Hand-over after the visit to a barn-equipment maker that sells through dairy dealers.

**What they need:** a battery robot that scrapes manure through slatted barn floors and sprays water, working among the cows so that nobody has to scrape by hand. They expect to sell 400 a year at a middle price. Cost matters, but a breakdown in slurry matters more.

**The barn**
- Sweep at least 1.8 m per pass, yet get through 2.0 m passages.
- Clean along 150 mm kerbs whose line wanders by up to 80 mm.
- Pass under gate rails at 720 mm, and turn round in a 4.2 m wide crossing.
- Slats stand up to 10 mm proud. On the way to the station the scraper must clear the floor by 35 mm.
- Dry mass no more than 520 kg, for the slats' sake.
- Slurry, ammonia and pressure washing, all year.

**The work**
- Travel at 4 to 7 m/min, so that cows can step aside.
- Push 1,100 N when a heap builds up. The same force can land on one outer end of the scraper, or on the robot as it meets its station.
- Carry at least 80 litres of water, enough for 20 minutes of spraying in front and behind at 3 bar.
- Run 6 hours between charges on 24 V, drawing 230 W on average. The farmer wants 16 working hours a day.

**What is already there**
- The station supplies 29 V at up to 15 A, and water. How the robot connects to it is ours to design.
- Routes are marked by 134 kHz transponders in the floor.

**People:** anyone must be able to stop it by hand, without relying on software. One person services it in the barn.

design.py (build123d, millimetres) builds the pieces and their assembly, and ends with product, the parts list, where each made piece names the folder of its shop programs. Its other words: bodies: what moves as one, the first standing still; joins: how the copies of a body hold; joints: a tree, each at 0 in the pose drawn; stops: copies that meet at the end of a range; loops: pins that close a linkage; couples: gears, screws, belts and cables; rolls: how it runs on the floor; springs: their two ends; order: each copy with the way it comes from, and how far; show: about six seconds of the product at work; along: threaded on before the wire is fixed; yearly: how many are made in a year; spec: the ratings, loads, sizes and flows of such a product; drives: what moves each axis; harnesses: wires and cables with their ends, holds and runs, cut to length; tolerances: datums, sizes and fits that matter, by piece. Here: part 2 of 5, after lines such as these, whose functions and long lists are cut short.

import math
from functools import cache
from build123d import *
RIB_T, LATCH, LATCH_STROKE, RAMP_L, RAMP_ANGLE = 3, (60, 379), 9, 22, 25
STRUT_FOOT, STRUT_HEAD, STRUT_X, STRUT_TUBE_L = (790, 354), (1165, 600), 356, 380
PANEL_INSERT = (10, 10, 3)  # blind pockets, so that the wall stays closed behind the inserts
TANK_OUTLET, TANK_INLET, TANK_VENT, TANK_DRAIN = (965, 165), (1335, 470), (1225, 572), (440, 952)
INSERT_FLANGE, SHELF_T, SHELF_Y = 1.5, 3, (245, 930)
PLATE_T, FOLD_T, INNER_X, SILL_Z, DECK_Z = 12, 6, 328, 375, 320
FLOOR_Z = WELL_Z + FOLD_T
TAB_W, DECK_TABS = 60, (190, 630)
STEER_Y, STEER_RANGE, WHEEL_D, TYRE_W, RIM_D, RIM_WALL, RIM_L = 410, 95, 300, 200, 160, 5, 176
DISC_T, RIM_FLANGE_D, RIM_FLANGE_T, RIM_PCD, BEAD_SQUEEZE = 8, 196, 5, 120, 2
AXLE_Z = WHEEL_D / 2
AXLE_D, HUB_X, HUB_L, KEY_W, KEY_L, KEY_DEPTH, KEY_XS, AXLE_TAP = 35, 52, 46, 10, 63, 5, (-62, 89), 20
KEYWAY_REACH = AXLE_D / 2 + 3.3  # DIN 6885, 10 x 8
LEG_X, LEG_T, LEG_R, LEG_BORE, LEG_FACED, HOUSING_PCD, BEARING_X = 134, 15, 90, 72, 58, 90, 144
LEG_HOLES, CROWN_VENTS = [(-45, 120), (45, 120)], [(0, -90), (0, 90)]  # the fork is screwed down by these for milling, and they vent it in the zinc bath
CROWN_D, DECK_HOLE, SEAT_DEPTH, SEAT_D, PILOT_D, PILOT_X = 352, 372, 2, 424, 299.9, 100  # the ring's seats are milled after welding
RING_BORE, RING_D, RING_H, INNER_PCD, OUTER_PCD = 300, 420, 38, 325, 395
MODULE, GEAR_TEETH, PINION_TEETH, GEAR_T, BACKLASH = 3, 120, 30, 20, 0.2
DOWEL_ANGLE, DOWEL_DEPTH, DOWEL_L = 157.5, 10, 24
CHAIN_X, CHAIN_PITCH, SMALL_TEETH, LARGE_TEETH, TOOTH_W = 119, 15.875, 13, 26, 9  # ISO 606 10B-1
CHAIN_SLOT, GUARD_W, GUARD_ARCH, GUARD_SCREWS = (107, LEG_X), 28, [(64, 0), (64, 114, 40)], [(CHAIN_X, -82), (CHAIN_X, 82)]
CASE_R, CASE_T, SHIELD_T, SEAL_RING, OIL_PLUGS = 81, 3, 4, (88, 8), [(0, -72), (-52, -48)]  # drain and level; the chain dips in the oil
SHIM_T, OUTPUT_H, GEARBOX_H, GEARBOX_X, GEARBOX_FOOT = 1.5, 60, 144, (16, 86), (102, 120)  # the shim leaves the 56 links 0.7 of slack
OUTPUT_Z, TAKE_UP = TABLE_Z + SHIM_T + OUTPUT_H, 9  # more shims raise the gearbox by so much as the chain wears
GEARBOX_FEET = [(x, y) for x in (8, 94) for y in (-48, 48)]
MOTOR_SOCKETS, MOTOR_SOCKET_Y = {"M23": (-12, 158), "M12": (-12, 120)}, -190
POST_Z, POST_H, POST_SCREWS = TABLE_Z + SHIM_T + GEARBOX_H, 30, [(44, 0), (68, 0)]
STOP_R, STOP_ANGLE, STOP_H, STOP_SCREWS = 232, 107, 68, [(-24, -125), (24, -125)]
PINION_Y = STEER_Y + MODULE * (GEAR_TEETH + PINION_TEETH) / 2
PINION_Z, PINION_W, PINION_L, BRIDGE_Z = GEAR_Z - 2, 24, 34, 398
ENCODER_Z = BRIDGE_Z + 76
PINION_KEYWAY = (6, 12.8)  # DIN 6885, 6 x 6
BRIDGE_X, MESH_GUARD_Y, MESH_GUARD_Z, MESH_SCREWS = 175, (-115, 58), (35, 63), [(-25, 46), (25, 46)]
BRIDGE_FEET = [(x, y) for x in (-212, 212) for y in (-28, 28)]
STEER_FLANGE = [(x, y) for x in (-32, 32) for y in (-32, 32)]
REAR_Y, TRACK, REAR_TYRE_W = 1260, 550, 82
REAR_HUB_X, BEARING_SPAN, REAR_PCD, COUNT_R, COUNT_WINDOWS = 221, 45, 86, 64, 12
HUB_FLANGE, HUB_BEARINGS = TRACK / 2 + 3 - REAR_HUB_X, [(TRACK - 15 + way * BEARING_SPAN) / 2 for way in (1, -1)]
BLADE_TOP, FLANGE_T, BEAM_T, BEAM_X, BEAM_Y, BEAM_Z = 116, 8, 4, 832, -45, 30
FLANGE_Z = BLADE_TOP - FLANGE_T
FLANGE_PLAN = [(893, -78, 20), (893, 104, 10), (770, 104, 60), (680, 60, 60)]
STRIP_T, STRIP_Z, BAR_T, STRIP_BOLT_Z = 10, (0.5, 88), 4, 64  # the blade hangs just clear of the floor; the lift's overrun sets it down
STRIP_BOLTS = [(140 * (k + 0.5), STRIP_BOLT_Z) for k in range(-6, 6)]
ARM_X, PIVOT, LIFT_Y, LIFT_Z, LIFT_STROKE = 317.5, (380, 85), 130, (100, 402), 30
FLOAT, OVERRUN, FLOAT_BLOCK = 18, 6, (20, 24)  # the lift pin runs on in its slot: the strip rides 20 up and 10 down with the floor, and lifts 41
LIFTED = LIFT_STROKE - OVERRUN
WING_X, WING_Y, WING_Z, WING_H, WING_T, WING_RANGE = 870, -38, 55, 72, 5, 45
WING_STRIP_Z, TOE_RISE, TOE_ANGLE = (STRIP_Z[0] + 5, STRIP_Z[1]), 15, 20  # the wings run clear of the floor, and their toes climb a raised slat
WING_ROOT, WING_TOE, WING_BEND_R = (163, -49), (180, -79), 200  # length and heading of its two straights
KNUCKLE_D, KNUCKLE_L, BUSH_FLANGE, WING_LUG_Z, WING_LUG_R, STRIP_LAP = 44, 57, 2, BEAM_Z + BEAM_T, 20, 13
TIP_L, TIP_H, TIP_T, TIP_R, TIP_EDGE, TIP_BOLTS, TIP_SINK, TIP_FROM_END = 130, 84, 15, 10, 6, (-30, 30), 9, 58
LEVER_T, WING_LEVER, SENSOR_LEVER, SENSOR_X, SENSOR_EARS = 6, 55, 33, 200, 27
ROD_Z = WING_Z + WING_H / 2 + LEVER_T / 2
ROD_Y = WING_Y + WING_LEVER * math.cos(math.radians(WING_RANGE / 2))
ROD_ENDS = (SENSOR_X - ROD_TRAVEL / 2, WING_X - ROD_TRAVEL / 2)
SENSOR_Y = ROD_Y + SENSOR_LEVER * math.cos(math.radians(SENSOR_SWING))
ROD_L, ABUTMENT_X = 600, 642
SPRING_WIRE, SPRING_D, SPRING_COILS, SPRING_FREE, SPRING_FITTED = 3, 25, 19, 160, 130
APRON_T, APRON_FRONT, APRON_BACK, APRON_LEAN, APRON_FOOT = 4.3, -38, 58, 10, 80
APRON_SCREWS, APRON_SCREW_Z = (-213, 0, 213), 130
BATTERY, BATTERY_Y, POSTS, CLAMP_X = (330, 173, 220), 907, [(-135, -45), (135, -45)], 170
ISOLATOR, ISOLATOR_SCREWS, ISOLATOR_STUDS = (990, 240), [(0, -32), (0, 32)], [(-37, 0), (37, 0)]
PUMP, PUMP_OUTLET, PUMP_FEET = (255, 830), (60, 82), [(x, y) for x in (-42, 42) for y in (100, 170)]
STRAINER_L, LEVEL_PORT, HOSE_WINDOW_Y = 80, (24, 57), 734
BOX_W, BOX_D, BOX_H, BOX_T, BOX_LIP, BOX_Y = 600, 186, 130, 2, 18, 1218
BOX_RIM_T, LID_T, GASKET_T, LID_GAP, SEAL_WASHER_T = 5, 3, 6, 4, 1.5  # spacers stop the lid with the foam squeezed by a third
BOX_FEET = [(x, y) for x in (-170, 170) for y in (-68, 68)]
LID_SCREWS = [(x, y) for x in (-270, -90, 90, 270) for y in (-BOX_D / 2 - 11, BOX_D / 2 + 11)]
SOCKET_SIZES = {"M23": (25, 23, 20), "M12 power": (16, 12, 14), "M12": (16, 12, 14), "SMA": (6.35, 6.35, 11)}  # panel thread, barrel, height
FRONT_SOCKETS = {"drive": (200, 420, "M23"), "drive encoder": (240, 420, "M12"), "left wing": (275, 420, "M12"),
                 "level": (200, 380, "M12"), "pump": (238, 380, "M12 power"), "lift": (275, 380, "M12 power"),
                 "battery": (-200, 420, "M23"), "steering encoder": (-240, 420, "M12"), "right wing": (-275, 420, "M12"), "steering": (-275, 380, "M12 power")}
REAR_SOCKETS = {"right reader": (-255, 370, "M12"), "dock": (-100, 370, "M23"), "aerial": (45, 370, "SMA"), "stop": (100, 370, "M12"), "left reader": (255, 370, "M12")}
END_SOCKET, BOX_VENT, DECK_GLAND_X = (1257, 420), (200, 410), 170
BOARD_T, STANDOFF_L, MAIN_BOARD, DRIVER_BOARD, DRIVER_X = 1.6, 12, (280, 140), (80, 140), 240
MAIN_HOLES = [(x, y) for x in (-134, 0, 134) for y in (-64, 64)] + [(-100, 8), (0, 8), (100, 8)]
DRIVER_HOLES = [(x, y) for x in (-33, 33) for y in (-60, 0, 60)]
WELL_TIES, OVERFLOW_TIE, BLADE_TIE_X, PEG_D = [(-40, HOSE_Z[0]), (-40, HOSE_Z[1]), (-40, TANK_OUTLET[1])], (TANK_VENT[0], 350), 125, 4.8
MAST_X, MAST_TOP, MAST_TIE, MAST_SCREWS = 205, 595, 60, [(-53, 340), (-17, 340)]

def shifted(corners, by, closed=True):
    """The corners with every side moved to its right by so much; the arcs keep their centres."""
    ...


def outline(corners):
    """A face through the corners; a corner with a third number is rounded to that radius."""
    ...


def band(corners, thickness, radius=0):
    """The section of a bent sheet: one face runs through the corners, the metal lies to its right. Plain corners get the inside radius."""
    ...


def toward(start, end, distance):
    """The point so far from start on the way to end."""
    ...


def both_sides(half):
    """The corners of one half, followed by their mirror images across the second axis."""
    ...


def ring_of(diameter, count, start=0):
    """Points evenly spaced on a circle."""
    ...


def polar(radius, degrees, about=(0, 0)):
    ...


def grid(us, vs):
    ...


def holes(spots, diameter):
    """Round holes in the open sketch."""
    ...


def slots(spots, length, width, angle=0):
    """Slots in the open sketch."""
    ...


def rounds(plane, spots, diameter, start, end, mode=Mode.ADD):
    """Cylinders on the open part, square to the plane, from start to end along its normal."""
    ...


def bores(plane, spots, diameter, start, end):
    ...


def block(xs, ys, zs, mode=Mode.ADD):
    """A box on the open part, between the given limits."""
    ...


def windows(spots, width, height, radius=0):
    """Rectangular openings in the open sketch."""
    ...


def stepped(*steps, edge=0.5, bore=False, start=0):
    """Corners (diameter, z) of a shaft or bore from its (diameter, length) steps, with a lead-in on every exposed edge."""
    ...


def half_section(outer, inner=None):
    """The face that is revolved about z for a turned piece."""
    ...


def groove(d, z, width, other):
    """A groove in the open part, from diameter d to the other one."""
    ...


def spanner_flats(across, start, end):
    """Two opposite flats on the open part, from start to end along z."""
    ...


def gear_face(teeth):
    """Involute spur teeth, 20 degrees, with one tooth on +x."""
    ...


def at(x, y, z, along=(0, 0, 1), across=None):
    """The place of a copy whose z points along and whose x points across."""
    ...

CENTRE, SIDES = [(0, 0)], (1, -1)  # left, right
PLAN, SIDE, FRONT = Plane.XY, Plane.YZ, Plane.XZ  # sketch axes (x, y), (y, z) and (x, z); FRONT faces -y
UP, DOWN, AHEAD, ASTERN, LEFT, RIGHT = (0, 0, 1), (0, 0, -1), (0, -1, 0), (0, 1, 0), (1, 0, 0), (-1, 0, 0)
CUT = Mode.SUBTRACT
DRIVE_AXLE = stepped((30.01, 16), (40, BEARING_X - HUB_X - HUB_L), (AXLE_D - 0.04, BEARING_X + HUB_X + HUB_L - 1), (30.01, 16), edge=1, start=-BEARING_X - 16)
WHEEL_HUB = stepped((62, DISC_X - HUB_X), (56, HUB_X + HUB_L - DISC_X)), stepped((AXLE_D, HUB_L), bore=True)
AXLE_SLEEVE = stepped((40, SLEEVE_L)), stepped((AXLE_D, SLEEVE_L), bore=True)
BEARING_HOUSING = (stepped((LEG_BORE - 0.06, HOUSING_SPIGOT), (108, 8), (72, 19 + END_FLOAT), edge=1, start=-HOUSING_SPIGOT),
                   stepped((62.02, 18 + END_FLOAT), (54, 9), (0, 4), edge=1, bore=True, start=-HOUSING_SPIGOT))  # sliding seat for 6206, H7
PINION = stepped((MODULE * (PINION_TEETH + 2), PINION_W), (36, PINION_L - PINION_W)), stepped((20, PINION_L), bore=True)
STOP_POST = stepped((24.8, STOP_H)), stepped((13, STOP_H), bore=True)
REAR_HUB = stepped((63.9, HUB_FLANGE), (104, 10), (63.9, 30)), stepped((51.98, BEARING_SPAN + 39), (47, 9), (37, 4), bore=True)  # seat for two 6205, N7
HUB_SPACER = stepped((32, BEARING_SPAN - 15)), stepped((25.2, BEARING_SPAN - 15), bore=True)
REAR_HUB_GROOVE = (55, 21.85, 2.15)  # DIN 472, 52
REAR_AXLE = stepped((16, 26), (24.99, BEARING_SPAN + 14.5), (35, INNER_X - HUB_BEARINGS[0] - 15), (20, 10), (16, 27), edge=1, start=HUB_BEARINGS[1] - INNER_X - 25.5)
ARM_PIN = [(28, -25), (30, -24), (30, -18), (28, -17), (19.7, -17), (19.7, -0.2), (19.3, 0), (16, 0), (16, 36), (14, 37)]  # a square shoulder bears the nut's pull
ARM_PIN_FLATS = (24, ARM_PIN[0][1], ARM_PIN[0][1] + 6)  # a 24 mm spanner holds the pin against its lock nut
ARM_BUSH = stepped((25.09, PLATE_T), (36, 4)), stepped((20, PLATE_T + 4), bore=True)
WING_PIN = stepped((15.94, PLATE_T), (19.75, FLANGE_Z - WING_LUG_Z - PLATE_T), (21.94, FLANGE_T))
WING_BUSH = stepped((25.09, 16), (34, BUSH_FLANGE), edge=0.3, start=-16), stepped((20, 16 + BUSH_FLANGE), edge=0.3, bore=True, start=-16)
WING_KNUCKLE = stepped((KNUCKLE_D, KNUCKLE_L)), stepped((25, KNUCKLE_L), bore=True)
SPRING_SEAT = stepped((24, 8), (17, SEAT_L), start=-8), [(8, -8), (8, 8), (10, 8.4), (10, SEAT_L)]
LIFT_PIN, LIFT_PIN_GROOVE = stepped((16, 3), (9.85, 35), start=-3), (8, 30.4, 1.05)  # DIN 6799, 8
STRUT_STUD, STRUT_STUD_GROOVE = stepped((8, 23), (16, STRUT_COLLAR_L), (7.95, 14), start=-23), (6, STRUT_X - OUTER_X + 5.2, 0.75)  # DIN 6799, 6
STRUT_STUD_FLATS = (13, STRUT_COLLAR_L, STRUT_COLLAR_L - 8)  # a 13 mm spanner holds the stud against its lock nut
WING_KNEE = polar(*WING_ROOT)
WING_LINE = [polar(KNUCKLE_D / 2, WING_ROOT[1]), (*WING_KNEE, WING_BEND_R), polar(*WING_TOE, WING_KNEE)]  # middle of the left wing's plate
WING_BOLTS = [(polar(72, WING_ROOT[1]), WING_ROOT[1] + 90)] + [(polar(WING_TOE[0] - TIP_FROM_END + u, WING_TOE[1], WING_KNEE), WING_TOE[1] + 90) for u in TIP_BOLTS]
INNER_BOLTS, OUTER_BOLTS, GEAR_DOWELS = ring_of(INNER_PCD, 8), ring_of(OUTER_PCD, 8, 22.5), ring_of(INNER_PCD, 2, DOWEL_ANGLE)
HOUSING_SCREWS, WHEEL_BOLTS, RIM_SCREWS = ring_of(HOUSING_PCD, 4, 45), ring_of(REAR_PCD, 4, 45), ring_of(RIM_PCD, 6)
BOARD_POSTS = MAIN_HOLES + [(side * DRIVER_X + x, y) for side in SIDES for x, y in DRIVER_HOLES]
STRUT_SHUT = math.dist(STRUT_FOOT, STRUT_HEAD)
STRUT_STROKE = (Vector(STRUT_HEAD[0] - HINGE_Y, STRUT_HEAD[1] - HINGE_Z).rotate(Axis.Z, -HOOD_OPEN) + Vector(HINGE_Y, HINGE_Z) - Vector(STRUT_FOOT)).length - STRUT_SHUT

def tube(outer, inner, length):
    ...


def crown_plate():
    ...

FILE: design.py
def make_fork_crown():
    with BuildPart() as crown:
        add(crown_plate())
        with BuildSketch(PLAN.offset(PLATE_T)):
            Circle(CROWN_D / 2 + 1)
            Circle(PILOT_D / 2, mode=CUT)
            with Locations(*[(side * (PILOT_X + 40), 0) for side in SIDES]):
                Rectangle(80, CROWN_D)
        extrude(amount=-SEAT_DEPTH, mode=CUT)
    return crown.part


def leg_plate(bore):
    top = DECK_Z - PLATE_T - AXLE_Z
    with BuildPart() as leg:
        with BuildSketch(SIDE):
            add(outline(both_sides([(LEG_R, -LEG_R, LEG_R - 1), (LEG_R, top), (TAB_W / 2, top), (TAB_W / 2, top + 6)])))
            holes(CENTRE, bore)
            holes(LEG_HOLES, 9)
        extrude(amount=LEG_T)
    return leg.part


@cache
def make_fork_leg():
    """Faced and bored in line with its fellow once the fork is welded."""
    with BuildPart() as leg:
        add(leg_plate(LEG_BORE))
        block((PLATE_T, LEG_T), (-LEG_R, LEG_R), (-LEG_R, LEG_FACED), CUT)
        chamfer(leg.edges().filter_by(GeomType.CIRCLE).filter_by(lambda e: e.is_closed).sort_by(Axis.X)[-1], 0.5)
        bores(SIDE, HOUSING_SCREWS, 8, 0, LEG_T)
    return leg.part


def make_chain_leg():
    """The left leg, which is also the outer wall of the chain's oil bath."""
    with BuildPart() as leg:
        add(make_fork_leg())
        bores(SIDE, OIL_PLUGS + LEG_HOLES, 10, 0, LEG_T)  # the upper two to fill it and to feel the chain's slack
    return leg.part


def make_chain_shield():
    with BuildPart() as shield:
        with BuildSketch(SIDE):
            add(outline(both_sides([(LEG_R, -LEG_R, LEG_R - 1), (LEG_R, DECK_Z - PLATE_T - AXLE_Z)])))
            holes(CENTRE, SEAL_RING[0] + 0.2)
        extrude(amount=-SHIELD_T)
    return shield.part


def make_chain_case():
    """Welded oil-tight between the shield and the left leg."""
    with BuildPart() as case:
        extrude(SIDE * band(both_sides([(-CASE_R, DECK_Z - PLATE_T - AXLE_Z), (-CASE_R, -CASE_R, CASE_R - 4)]), CASE_T), CHAIN_SLOT[1] - CHAIN_SLOT[0], dir=LEFT)
    return case.part


def make_seal_ring():
    with BuildPart() as ring:
        add(tube(SEAL_RING[0], LEG_BORE, SEAL_RING[1]))
        chamfer(ring.edges().group_by(Axis.Z)[-1].sort_by(SortBy.RADIUS)[0], 0.5)
    return ring.part


def make_chain_guard():
    with BuildPart() as guard:
        extrude(SIDE * band(both_sides([(93, 0), *GUARD_ARCH]), 2, 2), GUARD_W / 2, both=True)
        bores(PLAN, [(0, y) for _, y in GUARD_SCREWS], 6.6, 0, 2)
    return guard.part


def make_guard_side():
    with BuildPart() as side:
        extrude(SIDE * outline(shifted(both_sides(GUARD_ARCH), 1, closed=False)), 1, both=True)
    return side.part


def make_guard_back():
    """Straddles the gearbox's shaft."""
    with BuildPart() as back:
        add(make_guard_side())
        extrude(SIDE * outline(both_sides([(26, 0), (26, SHIM_T + OUTPUT_H + TAKE_UP + 26, 25)])), 1, both=True, mode=CUT)
    return back.part


def make_drive_axle():
    with BuildPart() as axle:
        revolve(half_section(DRIVE_AXLE), Axis.Z)
        with BuildSketch(SIDE.offset(AXLE_D / 2 - KEY_DEPTH)):
            with Locations(*[(0, z) for z in KEY_XS]):
                SlotOverall(KEY_L, KEY_W, rotation=90)  # DIN 6885 A 10 x 8
        extrude(amount=10, mode=CUT)
        end = DRIVE_AXLE[-1][1]
        bores(PLAN, CENTRE, 8, end - AXLE_TAP, end)
        bores(PLAN, CENTRE, 6.8, end - AXLE_TAP - 5, end)
    return axle.part


@cache
def make_wheel_hub():
    with BuildPart() as hub:
        revolve(half_section(*WHEEL_HUB), Axis.Z)
        block((0, KEYWAY_REACH), (-KEY_W / 2, KEY_W / 2), (0, HUB_L), CUT)
    return hub.part


@cache
def make_wheel_disc():
    """Lies flush with the rim's end; the notches let air, acid and zinc in and out when the wheel is galvanised."""
    with BuildPart() as disc:
        with BuildSketch():
            Circle(RIM_D / 2 - RIM_WALL - 0.15)
            holes(ring_of(RIM_D - 2 * RIM_WALL, 6, 30), 30)
            holes(CENTRE, 56.2)
            holes(RIM_SCREWS, 8)
        extrude(amount=DISC_T)
    return disc.part


@cache
def make_rim_flange():
    """The two flanges squeeze the tyre's beads between them."""
    with BuildPart() as flange:
        add(tube(RIM_FLANGE_D, 56.6, RIM_FLANGE_T))
        bores(PLAN, RIM_SCREWS, 9, 0, RIM_FLANGE_T)
    return flange.part


def make_wheel_rim():
    return tube(RIM_D, RIM_D - 2 * RIM_WALL, RIM_L)


def make_axle_sleeve():
    with BuildPart() as sleeve:
        revolve(half_section(*AXLE_SLEEVE), Axis.Z)
    return sleeve.part


@cache
def make_bearing_housing():
    with BuildPart() as housing:
        revolve(half_section(*BEARING_HOUSING), Axis.Z)
        bores(PLAN, HOUSING_SCREWS, 9, 0, 8)
    return housing.part


def steering_gear_holes():
    """The openings of the gear, which is also the table that the drive motor rides on."""
    windows([(sum(CHAIN_SLOT) / 2, 0)], CHAIN_SLOT[1] - CHAIN_SLOT[0], 116, 6)
    holes([polar(88, a) for a in (118, 180, 242)], 70)
    holes(INNER_BOLTS, 11)
    holes(GEAR_DOWELS, 5)
    holes(STOP_SCREWS, 10)
    holes(GEARBOX_FEET, 8)
    holes(GUARD_SCREWS, 6)


def make_steering_gear():
    with BuildPart() as gear:
        with BuildSketch():
            add(gear_face(GEAR_TEETH))
            steering_gear_holes()
        extrude(amount=GEAR_T)
    return gear.part


def make_steering_pinion():
    with BuildPart() as pinion:
        extrude(gear_face(PINION_TEETH), PINION_L)
        revolve(half_section([(d + 0.02 * (d > 40), z) for d, z in PINION[0]], PINION[1]), Axis.Z, mode=Mode.INTERSECT)
        block((0, PINION_KEYWAY[1]), (-PINION_KEYWAY[0] / 2, PINION_KEYWAY[0] / 2), (0, PINION_L), CUT)
    return pinion.part


def make_motor_shim():
    """Sets the chain's tension; with the screws slackened another slides in and takes up 3 mm of wear."""
    width, depth = GEARBOX_FOOT
    with BuildPart() as shim:
        with BuildSketch():
            with Locations((width / 2 - 8, 0)):
                RectangleRounded(width + 16, depth, 2)
            slots([(x + width / 2, y) for x, y in GEARBOX_FEET[:2]], width + 9, 9)
        extrude(amount=SHIM_T)
    return shim.part


def make_stop_arm():
    with BuildPart() as arm:
        with BuildSketch():
            add(outline(both_sides([(42, -107, 10), (42, -150, 20), (12, -208, 20), (12, -STOP_R - 10, 4)])))
            holes(STOP_SCREWS, 11)
            holes([(0, -INNER_PCD / 2)], 22)
        extrude(amount=PLATE_T)
    return arm.part


@cache
def make_stop_post():
    with BuildPart() as post:
        revolve(half_section(*STOP_POST), Axis.Z)
    return post.part


def make_stop_buffer():
    return tube(32, 24, STOP_H)


def make_steering_bridge():
    top = BRIDGE_Z - DECK_Z
    with BuildPart() as bridge:
        extrude(FRONT * band(both_sides([(-230, FOLD_T), (-BRIDGE_X, FOLD_T), (-BRIDGE_X, top)]), FOLD_T, 8), 45, both=True)
        bores(PLAN, CENTRE, 50.2, top - FOLD_T, top)
        bores(PLAN, STEER_FLANGE, 9, top - FOLD_T, top)
        bores(PLAN, BRIDGE_FEET, 10, 0, FOLD_T)  # play to set the backlash
        bores(SIDE, MESH_SCREWS, 6, -BRIDGE_X, BRIDGE_X)
    return bridge.part


def make_mesh_guard():
    """Keeps fingers out of the steering gears' mesh while the hood is open."""
    (front, rear), (low, top), half_width = MESH_GUARD_Y, MESH_GUARD_Z, BRIDGE_X - FOLD_T
    with BuildPart() as guard:
        extrude(FRONT.offset(-front) * band(both_sides([(-half_width, low), (-half_width, top)]), 2, 2), rear - front, dir=ASTERN)
        bores(PLAN, [(0, STEER_Y - PINION_Y)], INNER_PCD + 24, top - 2, top)
        bores(PLAN, CENTRE, 42, top - 2, top)
        bores(SIDE, MESH_SCREWS, 6.6, -half_width, half_width)
    return guard.part


def make_cable_post():
    """Holds the drive cables level over the steering axis, so that steering bends their loop and doesn't wring it."""
    with BuildPart() as post:
        extrude(FRONT * band([(78, 0), (24, 0), (24, POST_H - 3), (-20, POST_H - 3)], 3, 4), 13, both=True)
        bores(PLAN, POST_SCREWS, 6.6, 0, 3)
        with BuildSketch(PLAN.offset(POST_H)):
            with Locations((-9, 0), (9, 0)):
                SlotOverall(14, 6, rotation=90)
        extrude(amount=-3, mode=CUT)
    return post.part


def make_cable_mast():
    """Ties the drive cables beside the batteries, far enough from the steering axis for a wide loop."""
    foot = DECK_Z + 8
    with BuildPart() as mast:
        extrude(SIDE * band([(0, foot), (0, MAST_TOP), (MAST_TIE + 12, MAST_TOP)], 3, 4), 30, both=True)
        block((MAST_SCREWS[0][0] - 12, 0), (0, 3), (foot, SILL_Z))
        bores(FRONT, MAST_SCREWS, 6.6, -3, 0)
        with BuildSketch(PLAN.offset(MAST_TOP)):
            with Locations(*grid((-9, 9), (MAST_TIE,))):
                SlotOverall(14, 6, rotation=90)
        extrude(amount=-3, mode=CUT)
    return mast.part


# ================================================================ rear wheels
@cache
def make_rear_hub():
    with BuildPart() as hub:
        revolve(half_section(*REAR_HUB), Axis.Z)
        groove(*REAR_HUB_GROOVE, 50)
        bores(PLAN, WHEEL_BOLTS, 9, HUB_FLANGE, HUB_FLANGE + 10)
    return hub.part


@cache
def make_hub_spacer():
    with BuildPart() as spacer:
        revolve(half_section(*HUB_SPACER), Axis.Z)
    return spacer.part


@cache
def make_rear_axle():
    with BuildPart() as axle:
        revolve(half_section(REAR_AXLE), Axis.Z)
    return axle.part


@cache
def make_counting_disc():
    with BuildPart() as disc:
        with BuildSketch():
            Circle(COUNT_R + 14)
            holes(CENTRE, 64.2)
            holes(WHEEL_BOLTS, 9)
            with PolarLocations(COUNT_R, COUNT_WINDOWS):
                RectangleRounded(20, 21, 3, mode=CUT)  # window and spoke are each wider than the M12 sensor
        extrude(amount=3)
    return disc.part


# ================================================================ blade
def make_blade_flange():
    with BuildPart() as flange:
        with BuildSketch():
            add(outline(both_sides(FLANGE_PLAN)))
            holes([(side * WING_X, WING_Y) for side in SIDES], 22)
            holes([(side * SENSOR_X, SENSOR_Y) for side in SIDES], 20.2)
            holes([(side * SENSOR_X + x, SENSOR_Y) for side in SIDES for x in (-SENSOR_EARS, SENSOR_EARS)], 5)
            holes([(side * BLADE_TIE_X, SENSOR_Y) for side in SIDES], PEG_D)
        extrude(amount=FLANGE_T)
    return flange.part


def make_blade_beam():
    with BuildPart() as beam:
        extrude(SIDE * band([(40, BEAM_Z), (BEAM_Y, BEAM_Z), (BEAM_Y, FLANGE_Z)], BEAM_T, 5), BEAM_X, both=True)
        bores(FRONT, STRIP_BOLTS, 9, -BEAM_Y, -BEAM_Y - BEAM_T)
    return beam.part


def beam_root():
    """The corners of a plate that fills the beam's section, from under the flange round to the rear of its foot."""
    y, z = BEAM_Y + BEAM_T, BEAM_Z + BEAM_T
    return [(y, FLANGE_Z), (y, z + 8), (y + 8, z), (45, z, 10)]


@cache
def make_blade_arm():
    y, z = PIVOT
    notch = [(ROD_Y + 16, FLANGE_Z), (ROD_Y + 16, ROD_Z - 14, 5), (ROD_Y - 18, ROD_Z - 14, 5), (ROD_Y - 18, FLANGE_Z)]
    with BuildPart() as arm:
        with BuildSketch(SIDE):
            add(outline([*beam_root(), (130, z - 24, 60), (y + 25, z - 24, 23), (y + 25, FLANGE_Z, 23), *notch]))
            holes([PIVOT], 25)
        extrude(amount=PLATE_T / 2, both=True)
    return arm.part


def make_lift_tongue():
    """The actuator lifts the blade by the top of the slot; lowered, the blade lies on the floor by its own weight"""
    width, height = FLOAT_BLOCK
    top = LIFT_Z[0] + height / 2 + 12
    with BuildPart() as tongue:
        with BuildSketch(SIDE):
            add(outline([*beam_root(), (LIFT_Y + 24, 55, 15), (LIFT_Y + 24, top, 12), (LIFT_Y - 24, top, 12), (85, FLANGE_Z, 15)]))
            windows([(LIFT_Y, LIFT_Z[0] - FLOAT / 2)], width + 0.5, height + FLOAT, 2)
        extrude(amount=FLANGE_T / 2, both=True)
    return tongue.part


def make_float_block():
    """Slides in the tongue's slot, between the cheeks of the actuator's fork"""
    with BuildPart() as slider:
        with BuildSketch(SIDE):
            RectangleRounded(*FLOAT_BLOCK, 3)
            holes(CENTRE, 10)
        extrude(amount=FLANGE_T / 2, both=True)
    return slider.part


@cache
def make_arm_pin():
    with BuildPart() as pin:
        revolve(half_section(ARM_PIN), Axis.Z)
        spanner_flats(*ARM_PIN_FLATS)
    return pin.part


@cache
def make_arm_bush():
    with BuildPart() as bush:
        revolve(half_section(*ARM_BUSH), Axis.Z)
    return bush.part


@cache
def make_lift_pin():
    with BuildPart() as pin:
        revolve(half_section(LIFT_PIN), Axis.Z)
        groove(*LIFT_PIN_GROOVE, 12)
    return pin.part


def make_scraper_strip():
    """Its ends run on under the hinges and lap behind the wings' strips."""
    end, tip, under = WING_X - KNUCKLE_D / 2, WING_X + STRIP_LAP, WING_LUG_Z - 0.5
    with BuildPart() as strip:
        with BuildSketch(FRONT):
            add(outline(both_sides([(tip, STRIP_Z[0]), (tip, under), (end, under, 2), (end, STRIP_Z[1])])))
            slots([(x, z + 4) for x, z in STRIP_BOLTS], 19, 10, 90)
        extrude(amount=STRIP_T)
    return strip.part


def make_clamp_bar():
    with BuildPart() as bar:
        with BuildSketch(FRONT):
            RectangleRounded(2 * BEAM_X - 20, 48, 4)
            holes([(x, 0) for x, _ in STRIP_BOLTS], 9)
        extrude(amount=BAR_T)
    return bar.part


def make_apron_rail():
    """A flat bar that leans with the apron; its rear edge stands on the flange"""
    lean = math.radians(APRON_LEAN)
    foot = (BLADE_TOP - APRON_SCREW_Z + (APRON_T + LEVER_T) * math.sin(lean)) / math.cos(lean)
    with BuildPart() as rail:
        with BuildSketch():
            add(outline(both_sides([(232, foot), (232, 16, 4)])))
            holes([(x, 0) for x in APRON_SCREWS], 5)
        extrude(amount=LEVER_T)
    return rail.part


@cache
def make_wing_pin():
    with BuildPart() as pin:
        revolve(half_section(WING_PIN), Axis.Z)
    return pin.part


def wing_lug_plate():
    r = WING_LUG_R
    with BuildPart() as lug:
        extrude(outline([(-105, 8), (-r, 8, 5), (-r, -r, r), (r, -r, r), (r, 25, 20), (BEAM_X - WING_X, 70, 20), (-105, 70)]), PLATE_T / 2, both=True)
    return lug.part


@cache
def make_wing_lug():
    """Welded on the beam's foot; with the flange it holds the wing's pin at both ends"""
    with BuildPart() as lug:
        add(wing_lug_plate())
        bores(PLAN, CENTRE, 16, -PLATE_T, PLATE_T)
        bores(SIDE, CENTRE, 6, 0, WING_LUG_R)
    return lug.part


@cache
def make_wing_bush():
    with BuildPart() as bush:
        revolve(half_section(*WING_BUSH), Axis.Z)
    return bush.part


@cache
def make_wing_knuckle():
    with BuildPart() as knuckle:
        revolve(half_section(*WING_KNUCKLE), Axis.Z)
    return knuckle.part


def wing_bolt_planes():
    """One plane for each bolt of the left wing, in the middle of its plate and facing outward."""
    return [Plane((*spot, 0), x_dir=UP, z_dir=(*polar(1, heading), 0)) for spot, heading in WING_BOLTS]


@cache
def make_wing_plate():
    with BuildPart() as plate:
        extrude(band(shifted(WING_LINE, -WING_T / 2, closed=False), WING_T), WING_H / 2, both=True)
        for plane in wing_bolt_planes():
            bores(plane, CENTRE, 9, -WING_T, WING_T)
    return plate.part


@cache
def make_wing_strip():
    """Alike above and below its middle, so that it can be turned over when one edge is worn."""
    edge, toe = (WING_STRIP_Z[1] - WING_STRIP_Z[0]) / 2, TIP_FROM_END - TIP_BOLTS[1]
    with BuildPart() as strip:
        extrude(band(shifted(WING_LINE, WING_T / 2, closed=False), STRIP_T), edge, both=True)
        with BuildSketch(*wing_bolt_planes()):
            SlotOverall(44, 10)
        extrude(amount=-20, mode=CUT)
        with BuildSketch(wing_bolt_planes()[-1]):
            for side in SIDES:
                add(outline([(side * edge, toe), (side * (edge - TOE_RISE), toe), (side * edge, toe - TOE_RISE / math.tan(math.radians(TOE_ANGLE)))]))
        extrude(amount=-20, mode=CUT)
    return strip.part


@cache
def make_wing_bar():
    line = [toward(WING_LINE[0], WING_KNEE, 22), *WING_LINE[1:]]
    with BuildPart() as bar:
        extrude(band(shifted(line, WING_T / 2 + STRIP_T, closed=False), BAR_T), 26, both=True)
        for plane in wing_bolt_planes():
            bores(plane, CENTRE, 9, -20, 0)
    return bar.part


@cache
def make_wing_lever():
    """The wing's top rib, which runs on past the knuckle as the lever for the rod."""
    heading, inboard = 90 + WING_RANGE / 2, WING_ROOT[1] - 90
    eye = polar(WING_LEVER, heading)
    with BuildPart() as lever:
        with BuildSketch():
            add(band(shifted(WING_LINE, -WING_T / 2, closed=False), 22))
            add(outline([(0, 0), polar(31, inboard), polar(23, inboard, WING_KNEE), polar(12, inboard, WING_KNEE)]))
            Circle(KNUCKLE_D / 2 + 10)
            add(outline([polar(26, heading - 90), polar(10.5, heading - 90, eye), polar(10.5, heading + 90, eye), polar(26, heading + 90)]))
            with Locations(eye):
                Circle(12)
            holes(CENTRE, KNUCKLE_D + 0.2)
            holes([eye], 10)
        extrude(amount=LEVER_T / 2, both=True)
    return lever.part


@cache
def make_wing_tip():
    with BuildPart() as tip:
        with BuildSketch():
            RectangleRounded(TIP_L, TIP_H, TIP_R)
            holes([(x, 0) for x in TIP_BOLTS], 9)
        extrude(amount=TIP_T)
        fillet(tip.faces().sort_by(Axis.Z)[-1].outer_wire().edges(), TIP_EDGE)
        bores(PLAN, [(x, 0) for x in TIP_BOLTS], 16, TIP_T - TIP_SINK, TIP_T)
    return tip.part


@cache
def make_spring_abutment():
    """A post between the beam's foot and its flange; it takes the spring and both of the wing's stops"""
    with BuildPart() as abutment:
        with BuildSketch(SIDE):
            add(outline(both_sides([(24, BEAM_Z + BEAM_T), (24, FLANGE_Z)])))
            holes([(0, ROD_Z)], 11)
        extrude(amount=PLATE_T / 2, both=True)
    return abutment.part


@cache
def make_spring_seat():
    """Sets the spring's preload, guides it, and is the wing's inner stop"""
    with BuildPart() as seat:
        revolve(half_section(*SPRING_SEAT), Axis.Z)
    return seat.part


def make_rod_sleeve():
    """Clamped between the stop nut and the clevis, it takes a blow on the wing off the thin rod"""
    return tube(14, 9, ROD_ENDS[1] - 48 - 2 * NUT_H[8] - ABUTMENT_X - PLATE_T)


def make_wing_spring():
    return tube(SPRING_D, SPRING_D - 2 * SPRING_WIRE, SPRING_FITTED)


@cache
def make_sensor_lever():
    with BuildSketch() as flats:
        Circle(4.1)
        Rectangle(10, 6.6, mode=Mode.INTERSECT)
    with BuildPart() as lever:
        with BuildSketch():
            with Locations((SENSOR_LEVER / 2, 0)):
                SlotCenterToCenter(SENSOR_LEVER, 21)
            add(flats.sketch, mode=CUT)
            holes([(SENSOR_LEVER, 0)], 10)
        extrude(amount=LEVER_T / 2, both=True)
    return lever.part


# ================================================================ supply and control
@cache
def make_strut_stud():
    with BuildPart() as stud:
        revolve(half_section(STRUT_STUD), Axis.Z)
        groove(*STRUT_STUD_GROOVE, 10)
        spanner_flats(*STRUT_STUD_FLATS)
    return stud.part


def make_battery_clamp():
    with BuildPart() as clamp:
        extrude(SIDE * band(both_sides([(32, 22), (32, 0)]), 3, 4), CLAMP_X + 16, both=True)
        bores(PLAN, [(side * CLAMP_X, 0) for side in SIDES], 9, 0, 3)
    return clamp.part


def make_control_box():
    """Floor, front and back in one fold; the two ends and the rim are welded on."""
    y, t = BOX_D / 2, BOX_T
    with BuildPart() as box:
        extrude(SIDE * band(both_sides([(y, BOX_H - BOX_RIM_T), (y, 0)]), t, t), BOX_W / 2 - t, both=True)
        for sockets, side in ((FRONT_SOCKETS, 1), (REAR_SOCKETS, -1)):
            for x, z, kind in sockets.values():
                bores(FRONT, [(x, z - DECK_Z)], SOCKET_SIZES[kind][0] + 0.3, side * y, side * (y - t))
        bores(FRONT, [(BOX_VENT[0], BOX_VENT[1] - DECK_Z)], 16.3, -y, t - y)
        bores(PLAN, BOX_FEET, 7, 0, t)
        bores(PLAN, BOARD_POSTS, 4.2, 0, t)
    return box.part


@cache
def make_box_end():
    with BuildPart() as plate:
        with BuildSketch(SIDE):
            add(outline(both_sides([(BOX_D / 2, BOX_H - BOX_RIM_T), (BOX_D / 2, 0, 2 * BOX_T)])))
            holes([(END_SOCKET[0] - BOX_Y, END_SOCKET[1] - DECK_Z)], 16.3)
        extrude(amount=BOX_T / 2, both=True)
    return plate.part


def box_top(thickness, hole, opening=True):
    with BuildPart() as plate:
        with BuildSketch():
            RectangleRounded(BOX_W + 2 * BOX_LIP, BOX_D + 2 * BOX_LIP, 14)
            if opening:
                windows(CENTRE, BOX_W - 10, BOX_D - 10, 4)
            holes(LID_SCREWS, hole)
        extrude(amount=thickness)
    return plate.part


def make_box_rim():
    return box_top(BOX_RIM_T, 5)


def make_box_gasket():
    return box_top(GASKET_T, 8)


def make_box_lid():
    return box_top(LID_T, 6, opening=False)


def make_main_board():
    with BuildPart() as board:
        with BuildSketch():
            Rectangle(*MAIN_BOARD)
            holes(MAIN_HOLES, 3.2)
        extrude(amount=BOARD_T)
    return board.part


@cache
def make_driver_board():
    with BuildPart() as board:
        with BuildSketch():
            Rectangle(*DRIVER_BOARD)
            holes(DRIVER_HOLES, 3.2)
        extrude(amount=BOARD_T)
    return board.part


# ================================================================ standard parts
ACROSS_FLATS = {5: 8, 6: 10, 8: 13, 10: 16, 12: 18, 16: 24, 20: 30}
NUT_H, LOCK_NUT_H = {5: 4.7, 6: 5.2, 8: 6.8, 12: 10.8, 16: 14.8}, {5: 6.2, 6: 7, 8: 9.2, 12: 14.4, 16: 19.6}


def hexagon(flats, start, end, mode=Mode.ADD):
    """A hexagon along z on the open part."""
    extrude(PLAN.offset(start) * outline(ring_of(flats / math.cos(math.pi / 6), 6)), end - start, mode=mode)


@cache
def hex_bolt(d, length):
    with BuildPart() as bolt:
        hexagon(ACROSS_FLATS[d], 0, {6: 4, 8: 5.3, 10: 6.4, 12: 7.5}[d])
        rounds(PLAN, CENTRE, d, -length, 0)
    return bolt.part


@cache
def cap_screw(d, length):
    head, key = {4: (7, 3), 5: (8.5, 4), 6: (10, 5), 8: (13, 6), 10: (16, 8)}[d]
    with BuildPart() as screw:
        revolve(half_section([(d, -length), (d, 0), (head, 0), (head, d)]), Axis.Z)
        hexagon(key, 0.45 * d, d, CUT)
    return screw.part


@cache
def button_screw(d, length):
    head, high, key = {3: (5.7, 1.65, 2), 5: (9.5, 2.75, 3), 6: (10.5, 3.3, 4), 8: (14, 4.4, 5)}[d]
    with BuildPart() as screw:
        revolve(half_section([(d, -length), (d, 0), (head, 0), (head, 0.15 * high), (0.8 * head, 0.65 * high, high), (1.25 * key, high)]), Axis.Z)
        hexagon(key, 0.4 * high, high, CUT)
    return screw.part


@cache
def set_screw(d, length):
    with BuildPart() as screw:
        rounds(PLAN, CENTRE, d, -length, 0)
        hexagon(d / 2, -0.6 * d, 0, CUT)
    return screw.part


@cache
def screw_plug(d):
    with BuildPart() as plug:
        revolve(half_section([(d, -8), (d, 0), (d + 5, 0), (d + 5, 3)]), Axis.Z)
        hexagon(d / 2, -2, 3, CUT)
    return plug.part


@cache
def shoulder_washer():
    with BuildPart() as washer:
        revolve(half_section([(8, -2.8), (8, 0), (14, 0), (14, 2)], [(5.3, -2.8), (5.3, 2)]), Axis.Z)
    return washer.part


@cache
def nut(d, height=None, flats=None):
    with BuildPart() as piece:
        hexagon(flats or ACROSS_FLATS[d], 0, height or NUT_H[d])
        bores(PLAN, CENTRE, d, 0, 20)
    return piece.part


@cache
def lock_nut(d):
    with BuildPart() as piece:
        hexagon(ACROSS_FLATS[d], 0, NUT_H[d])
        rounds(PLAN, CENTRE, 0.9 * ACROSS_FLATS[d], 0, LOCK_NUT_H[d])
        bores(PLAN, CENTRE, d, 0, 20)
    return piece.part


@cache
def clinch_nut():
    with BuildPart() as piece:
        revolve(half_section([(6.4, -0.9), (6.4, 0), (8.7, 0), (8.7, 2)], [(5, -0.9), (5, 2)]), Axis.Z)
    return piece.part


@cache
def blind_standoff():
    with BuildPart() as piece:
        rounds(PLAN, CENTRE, 4.2, 0, STANDOFF_L)
        bores(PLAN, CENTRE, 3, STANDOFF_L - 6.5, STANDOFF_L)
    return piece.part


@cache
def threaded_rod(length):
    with BuildPart() as rod:
        rounds(PLAN, CENTRE, 8, -length, 0)
    return rod.part


@cache
def e_clip(d):
    outer, thick = {6: (12, 0.7), 8: (16, 1)}[d]
    with BuildPart() as clip:
        add(tube(outer, d, thick))
        block((0, outer), (-0.42 * d, 0.42 * d), (0, thick), CUT)
    return clip.part


@cache
def circlip():
    with BuildPart() as clip:
        add(tube(REAR_HUB_GROOVE[0], 46, 2))
        block((0, 30), (-6, 6), (0, 2), CUT)
    return clip.part

@cache
def shaft_seal(inner, outer):
    with BuildPart() as seal:
        add(tube(outer, inner, 7))
        groove(inner + 3, 2, 5, outer - 3)
    return seal.part


@cache
def panel_insert():
    d, length, edge = PANEL_INSERT
    with BuildPart() as insert:
        rounds(PLAN, CENTRE, d + 0.08, 0.5 - length, 0)
        fillet(insert.edges().group_by(Axis.Z)[0], edge)
        bores(PLAN, CENTRE, 5, 1.5 - length, 0)
    return insert.part


@cache
def rivet_nut():
    with BuildPart() as insert:
        revolve(half_section(stepped((12.08, 16), edge=0.3, start=-16)), Axis.Z)
        rounds(PLAN, CENTRE, 18, 0, INSERT_FLANGE)
        bores(PLAN, CENTRE, 8, -16, INSERT_FLANGE)
    return insert.part


@cache
def gland():
    with BuildPart() as piece:
        revolve(half_section([(20, -14), (20, 5.5), (24, 5.5), (24, 17), (20, 21)]), Axis.Z)
        hexagon(24, 0, 3.5)
        bores(PLAN, CENTRE, 6, -14, 21)
    return piece.part


@cache
def panel_socket(kind):
    d, barrel, height = SOCKET_SIZES[kind]
    with BuildPart() as socket:
        rounds(PLAN, CENTRE, d, -8, 0)
        hexagon(round(1.2 * d), 0, 4)
        rounds(PLAN, CENTRE, barrel, 4, height)
        groove(0.6 * barrel, 5, height, 0.8 * barrel)
    return socket.part


@cache
def terminal_cap(d):
    """Grips the nut's corners; the lead leaves along +x."""
    with BuildPart() as cap:
        revolve(half_section([(2 * d + 6, 0), (2 * d + 6, 15, 3), (d, 15)]), Axis.Z)
        bores(PLAN, CENTRE, 1.1 * ACROSS_FLATS[d], 0, 12.5)
        block((0, 2 * d), (-4, 4), (0, NUT_H[d] - 1), CUT)
    return cap.part


@cache
def tie_mount():
    """The cable lies along x on its saddle."""
    with BuildPart() as mount:
        block((-7, 7), (-4, 4), (0, 6))
        block((-3.5, 3.5), (-4, 4), (1.5, 4), CUT)
        revolve(half_section([(PEG_D - 1, -5.5), (PEG_D + 0.08, -4.5), (PEG_D + 0.08, 0)]), Axis.Z)
    return mount.part


@cache
def grommet():
    with BuildPart() as piece:
        revolve(half_section([(20, -FOLD_T - 1.3), (24, -FOLD_T), (20.5, -FOLD_T), (20.5, 0), (27, 0), (27, 2), (10, 6)], [(5.4, -FOLD_T - 1.3), (5.4, 6)]), Axis.Z)
    return piece.part


@cache
def parallel_key():
    with BuildPart() as key:
        with BuildSketch():
            SlotOverall(KEY_L, KEY_W)
        extrude(amount=8)
    return key.part


@cache
def clevis():
    """DIN 71752 G 8 x 32, about its pin; the rod goes in from +x."""
    with BuildPart() as fork:
        block((-10, 38), (-8, 8), (-8, 8))
        fillet(fork.edges().filter_by(Axis.Z).group_by(Axis.X)[0], 6)
        rounds(SIDE, CENTRE, 14, 38, 48)
        block((-10, 32), (-8, 8), (-4, 4), CUT)
        bores(PLAN, CENTRE, 8, -8, 8)
        bores(SIDE, CENTRE, 8, 32, 48)
    return fork.part


@cache
def clevis_pin():
    with BuildPart() as pin:
        revolve(half_section(stepped((12, 2), (7.95, 19), start=-2)), Axis.Z)
        groove(6, 16.2, 0.75, 10)
    return pin.part


# ================================================================ bought units
def drive_tyre():
    half, bead = TYRE_W / 2, RIM_L / 2 + BEAD_SQUEEZE
    with BuildPart() as tyre:
        wall = [(RIM_D + 6, bead), (RIM_FLANGE_D + 4, bead), (RIM_FLANGE_D + 24, half), (WHEEL_D, half, 28)]
        revolve(half_section([(d, -z, *r) for d, z, *r in wall] + wall[::-1], [(RIM_D - 2, 8 - bead), (RIM_D - 2, bead - 8)]), Axis.Z)
        with Locations(*[Rot(0, 0, 20 * k + 5 * side) * Pos(WHEEL_D / 2, 0, side * 60) * Rot(side * 15, 0, 0) for k in range(18) for side in SIDES]):
            Box(22, 16, 100, mode=CUT)
    return tyre.part


@cache
def rear_wheel():
    half = REAR_TYRE_W / 2
    with BuildPart() as wheel:
        revolve(half_section([(180, -half), (WHEEL_D, -half, 12), (WHEEL_D, half, 12), (180, half)], [(172, -3), (64, -3), (64, 3), (172, 3)]), Axis.Z)
        for z in (-24, -8, 8, 24):
            groove(WHEEL_D - 10, z - 2.5, 5, WHEEL_D + 2)
        bores(PLAN, WHEEL_BOLTS, 9, -3, 3)
    return wheel.part


@cache
def hub_cap():
    with BuildPart() as cap:
        revolve(half_section([(52, -5), (58, -2), (58, 0), (53.2, 0), (53.2, 9), (51, 10)], [(0, -5), (0, -2.5), (47, -2.5), (47, 10)]), Axis.Z)
    return cap.part


def slewing_inner():
    with BuildPart() as ring:
        revolve(half_section(stepped((359.8, RING_H - 6), (350, 6)), stepped((RING_BORE, RING_H), bore=True)), Axis.Z)
        bores(PLAN, INNER_BOLTS, 11, 0, RING_H)
        bores(PLAN, GEAR_DOWELS, 5, RING_H - DOWEL_DEPTH, RING_H)
    return ring.part


def diamond_pin():
    """Relieved along x, towards the round dowel, so that the pitch of the two holes is free."""
    with BuildPart() as pin:
        with BuildSketch():
            Circle(4.98 / 2)
            Polygon((2, 0), (0, 3.3), (-2, 0), (0, -3.3), mode=Mode.INTERSECT)
        extrude(amount=DOWEL_L - DOWEL_DEPTH)
        rounds(PLAN, CENTRE, 5, -DOWEL_DEPTH, 0)
    return pin.part


def slewing_outer():
    with BuildPart() as ring:
        revolve(half_section(stepped((DECK_HOLE - 0.4, 4), (RING_D, RING_H - 6), edge=1, start=-4), [(360, -4), (360, RING_H - 6)]), Axis.Z)
        bores(PLAN, OUTER_BOLTS, 11, 0, RING_H)
    return ring.part


def pitch_radius(teeth):
    return CHAIN_PITCH / 2 / math.sin(math.pi / teeth)


def sprocket(teeth, bore, key, hub_d, hub_l):
    radius = pitch_radius(teeth)
    with BuildPart() as wheel:
        with BuildSketch():
            Circle(radius + 4)
            with PolarLocations(radius, teeth):
                add(outline([(8, -9.6), (-11.3, 0, 5.15), (8, 9.6)]), mode=CUT)
        extrude(amount=TOOTH_W / 2, both=True)
        rounds(PLAN, CENTRE, hub_d, -hub_l, 0)
        bores(PLAN, CENTRE, bore, -hub_l, TOOTH_W)
        block((0, bore / 2 + 3.3), (-key / 2, key / 2), (-hub_l, TOOTH_W), CUT)
    return wheel.part


def chain():
    """Its two rows of link plates and the backs of its rollers"""
    span, large, small = OUTPUT_Z - AXLE_Z, pitch_radius(LARGE_TEETH), pitch_radius(SMALL_TEETH)
    lean = math.asin((large - small) / span)
    wide, narrow = large * math.tan(math.pi / 4 + lean / 2), small * math.tan(math.pi / 4 - lean / 2)
    loop = both_sides([(-wide, -large, large), (-narrow, span + small, small)])
    with BuildPart() as piece:
        for inside, outside, start, end in ((6.5, -7.3, 5, 9.5), (6.5, -7.3, -9.5, -5), (-4.05, -6, -5, 5)):
            with BuildSketch(SIDE.offset(start)):
                add(outline(shifted(loop, outside)))
                add(outline(shifted(loop, inside)), mode=CUT)
            extrude(amount=end - start)
    return piece.part


def drive_gearmotor():
    """About the steering axis, standing on z = 0; the motor points ahead."""
    motor, (width, depth) = [(sum(GEARBOX_X) / 2, OUTPUT_H + 50)], GEARBOX_FOOT
    with BuildPart() as unit:
        block(GEARBOX_X, (-depth / 2, depth / 2), (0, GEARBOX_H))
        fillet(unit.edges().filter_by(Axis.X).group_by(Axis.Z)[-1], 14)
        block((0, width), (-depth / 2, depth / 2), (0, 12))
        rounds(SIDE, [(0, OUTPUT_H)], 60, GEARBOX_X[1], width)
        for d, start, end in ((66, 60, 66), (80, 66, 108), (74, 108, 112), (82, 112, 240), (76, 240, 272), (60, 272, 292)):  # planetary stage, motor, brake, encoder
            rounds(FRONT, motor, d, start, end)
        rounds(PLAN, [(motor[0][0], -256)], 8, GEARBOX_H, GEARBOX_H + 26)  # the brake's release lever
        block((-30, 30), (MOTOR_SOCKET_Y - 44, MOTOR_SOCKET_Y), (105, 175))
        for kind, spot in MOTOR_SOCKETS.items():
            rounds(FRONT, [spot], SOCKET_SIZES[kind][1], -MOTOR_SOCKET_Y - SOCKET_SIZES[kind][2], -MOTOR_SOCKET_Y)
        bores(SIDE, [(0, OUTPUT_H)], 35.1, width - 40, width)
        bores(PLAN, GEARBOX_FEET, 9, 0, 12)
        bores(PLAN, POST_SCREWS, 6, GEARBOX_H - 12, GEARBOX_H)
    return unit.part


def output_shaft(d, length, key, collar):
    """A gearmotor's keyed output, from its shoulder along +z."""
    with BuildPart() as shaft:
        revolve(half_section(stepped((d + 10, collar), (d - 0.02, length), start=-collar)), Axis.Z)
        block((0, d / 2 + 2.5), (0.01 - key / 2, key / 2 - 0.01), (1, length - 1))
        bores(PLAN, CENTRE, 8, length - 19, length)
    return shaft.part


def encoder_stub(play=0):
    """The flatted tail of the steering gearbox's output, about the gearbox's top."""
    with BuildPart() as stub:
        rounds(PLAN, CENTRE, 8 + play, -46, 12)
        block((3 + play / 2, 5), (-5, 5), (-3, 12), CUT)
    return stub.part


def steering_output():
    with BuildPart() as shaft:
        add(output_shaft(20, PINION_L - 0.5, 6, 40))
        add(at(0, 0, PINION_Z + PINION_L - ENCODER_Z, DOWN) * encoder_stub())
    return shaft.part


def encoder_hub():
    with BuildPart() as hub:
        rounds(PLAN, CENTRE, 12, -3, 15)
        add(encoder_stub(0.03), mode=CUT)
    return hub.part


def steering_gearmotor():
    with BuildPart() as unit:
        block((-45, 45), (-45, 55), (0, 76))
        fillet(unit.edges().filter_by(Axis.Z), 8)
        rounds(PLAN, CENTRE, 50, -4, 0)
        for d, start, end in ((52, -45, -50), (62, -50, -85), (63, -88, -185), (56, -85, -195)):  # planetary stage, motor
            rounds(SIDE, [(25, 40)], d, start, end)
        for d, start, end in ((30.1, -4, 30), (8.1, 30, 76), (20.05, 72.5, 76)):
            bores(PLAN, CENTRE, d, start, end)
        bores(PLAN, STEER_FLANGE, 8, 0, 16)
        bores(PLAN, [(-SENSOR_EARS, 0), (SENSOR_EARS, 0)], 5, 64, 76)
    return unit.part


@cache
def angle_sensor(spigot):
    with BuildPart() as sensor:
        with BuildSketch():
            SlotCenterToCenter(2 * SENSOR_EARS, 14)
            holes([(-SENSOR_EARS, 0), (SENSOR_EARS, 0)], 5.5)
        extrude(amount=5)
        revolve(half_section([(40, 0), (40, 28, 3), (20, 28)]), Axis.Z)
        rounds(PLAN, CENTRE, 20, -spigot, 0)
        bores(PLAN, CENTRE, 12.05, -spigot, 15)
    return sensor.part


@cache
def sensor_shaft():
    lever = ROD_Z - BLADE_TOP
    with BuildPart() as shaft:
        rounds(PLAN, CENTRE, 8.1, lever - LEVER_T / 2 + 0.3, lever + LEVER_T / 2)
        block((-5, 5), (-3.25, 3.25), (-50, 0), Mode.INTERSECT)
        rounds(PLAN, CENTRE, 12, lever + LEVER_T / 2, 15)
        rounds(PLAN, CENTRE, 6, lever - 12, lever)
    return shaft.part


def lift_actuator():
    """About its upper pin."""
    with BuildPart() as unit:
        block((-22, 26), (-22, 22), (-66, -18))
        fillet(unit.edges().filter_by(Axis.X), 6)
        rounds(SIDE, [(0, -42)], 42, 26, 110)
        rounds(PLAN, CENTRE, 36, -215, -66)
        rounds(SIDE, CENTRE, 24, -6.7, 6.7)
        block((-6.7, 6.7), (-12, 12), (-18, 0))
        bores(SIDE, CENTRE, 10, -7, 7)
        bores(PLAN, CENTRE, 20.1, -215, -150)
        bores(PLAN, CENTRE, 26.1, -150 - OVERRUN, -140 + LIFTED)
    return unit.part


def lift_rod():
    pin = LIFT_Z[0] - LIFT_Z[1]
    with BuildPart() as rod:
        block((-15, 15), (-11, 11), (pin - 12, pin + 52))
        fillet(rod.edges().filter_by(Axis.X).group_by(Axis.Z)[0], 8)
        block((-FLANGE_T / 2 - 1, FLANGE_T / 2 + 1), (-11, 11), (pin - 12, pin + 45), CUT)
        rounds(PLAN, CENTRE, 20, pin + 52, -150)
        rounds(PLAN, CENTRE, 26, -150, -140)
        bores(SIDE, [(0, pin)], 10, -15, 15)
    return rod.part


@cache
def gas_spring_tube():
    """About its eye on the hood; the tube hangs along -z."""
    with BuildPart() as body:
        rounds(SIDE, CENTRE, 18, -5, 5)
        rounds(PLAN, CENTRE, 8, -20, -5)
        rounds(PLAN, CENTRE, 19, -STRUT_TUBE_L, -20)
        bores(SIDE, CENTRE, 8.1, -5, 5)
        bores(PLAN, CENTRE, 8.1, -STRUT_TUBE_L, -40)
        bores(PLAN, CENTRE, 15.1, -50 - STRUT_STROKE, -35)
    return body.part


@cache
def gas_spring_rod():
    with BuildPart() as rod:
        rounds(SIDE, CENTRE, 18, -5, 5)
        rounds(PLAN, CENTRE, 8, 5, STRUT_SHUT - 50)
        rounds(PLAN, CENTRE, 15, STRUT_SHUT - 50, STRUT_SHUT - 40)
        bores(SIDE, CENTRE, 8.1, -5, 5)
    return rod.part


def latch_body():
    with BuildPart() as body:
        hexagon(14, -16, 0)
        rounds(PLAN, CENTRE, 12, 0, PLATE_T)
        bores(PLAN, CENTRE, 6.05, -16, PLATE_T)
        bores(PLAN, CENTRE, 9.05, -LATCH_STROKE, 3)
    return body.part


def latch_plunger():
    with BuildPart() as plunger:
        revolve(half_section([(18, -34), (25, -31), (25, -26), (13, -23), (13, -16), (6, -16), (6, 0), (9, 0), (9, 3), (6, 3), (6, PLATE_T + LATCH_STROKE - 1), (4, PLATE_T + LATCH_STROKE)]), Axis.Z)
    return plunger.part


@cache
def battery():
    with BuildPart() as cell:
        with BuildSketch():
            RectangleRounded(*BATTERY[:2], 8)
        extrude(amount=BATTERY[2])
        rounds(PLAN, POSTS, 20, BATTERY[2], BATTERY[2] + 5)
        rounds(PLAN, POSTS, 8, BATTERY[2], BATTERY[2] + 17)
    return cell.part


def fuse_holder():
    """About the eye that lies on the battery's post."""
    with BuildPart() as holder:
        rounds(PLAN, CENTRE, 18, 0, LUG_T)
        block((0, 14), (-6, 6), (0, LUG_T))
        block((12, 75), (-13, 13), (-5, 20))
        bores(PLAN, CENTRE, 8.4, 0, LUG_T)
    return holder.part


def isolator():
    with BuildPart() as switch:
        block((-24, 24), (-39, 39), (0, 6))
        block((-48, 48), (-14, 14), (0, 16))
        rounds(PLAN, CENTRE, 48, 0, 42)
        block((-5, 5), (-22, 22), (42, 60))
        rounds(PLAN, ISOLATOR_STUDS, 6, 16, 26)
        bores(PLAN, ISOLATOR_SCREWS, 5.5, 0, 6)
    return switch.part


def stop_button():
    with BuildPart() as button:
        revolve(half_section([(20, -36), (20, -18), (22, -18), (22, 0), (27, 0), (25, 2.5), (17, 2.5), (17, 5), (15, 6)]), Axis.Z)
    return button.part


@cache
def wheel_sensor():
    with BuildPart() as sensor:
        rounds(PLAN, CENTRE, 12, -47, 0)
        hexagon(17, 0, 4)
        rounds(PLAN, CENTRE, 13, 4, 30)
    return sensor.part


@cache
def tag_reader():
    with BuildPart() as reader:
        revolve(half_section([(20, -12), (20, 0), (48, 0), (48, 67, 6), (20, 67)]), Axis.Z)
    return reader.part


def aerial():
    with BuildPart() as whip:
        revolve(half_section([(9, -150), (12, -9), (16, -9), (16, 0), (20, 0), (20, 10)]), Axis.Z)
        hexagon(22, 0, 5)
    return whip.part


def pump():
    """About its inlet face, standing on z = 0."""
    port, (y, top) = TANK_OUTLET[1] - FLOOR_Z, PUMP_OUTLET
    with BuildPart() as unit:
        block((-40, 40), (0, 75), (6, top))
        fillet(unit.edges().filter_by(Axis.Y), 16)
        rounds(FRONT, [(0, 44)], 64, -195, -75)
        block((-50, 50), (90, 180), (0, 6))
        block((-18, 18), (90, 180), (6, 20))
        bores(PLAN, [(0, y)], 16, top - 11, top)
        bores(PLAN, [(0, y)], 7, port, top)
        bores(FRONT, [(0, port)], 12, -14, 0)
        bores(FRONT, [(0, port)], 8, -64, 0)
        bores(PLAN, PUMP_FEET, 5.5, 0, 6)
    return unit.part


def strainer():
    """About its outlet; the bowl stands toward +y and the gauge port points toward -x."""
    reach, port = LEVEL_PORT
    with BuildPart() as body:
        revolve(half_section([(12, -9), (12, 0), (32, 0), (32, STRAINER_L)]), Axis.Z)
        rounds(FRONT, [(0, 25)], 40, -70, 0)
        rounds(SIDE, [(0, port)], 20, -reach, 0)
        bores(PLAN, CENTRE, 8, -9, STRAINER_L)
        bores(PLAN, CENTRE, 12, STRAINER_L - 12, STRAINER_L)
        bores(SIDE, [(0, port)], 5, -reach, 0)
        bores(SIDE, [(0, port)], 12, -reach, 12 - reach)
    return body.part


def level_sensor():
    with BuildPart() as sensor:
        revolve(half_section([(12, -9), (12, 0), (22, 0), (22, 45)]), Axis.Z)
        hexagon(24, 0, 8)
    return sensor.part
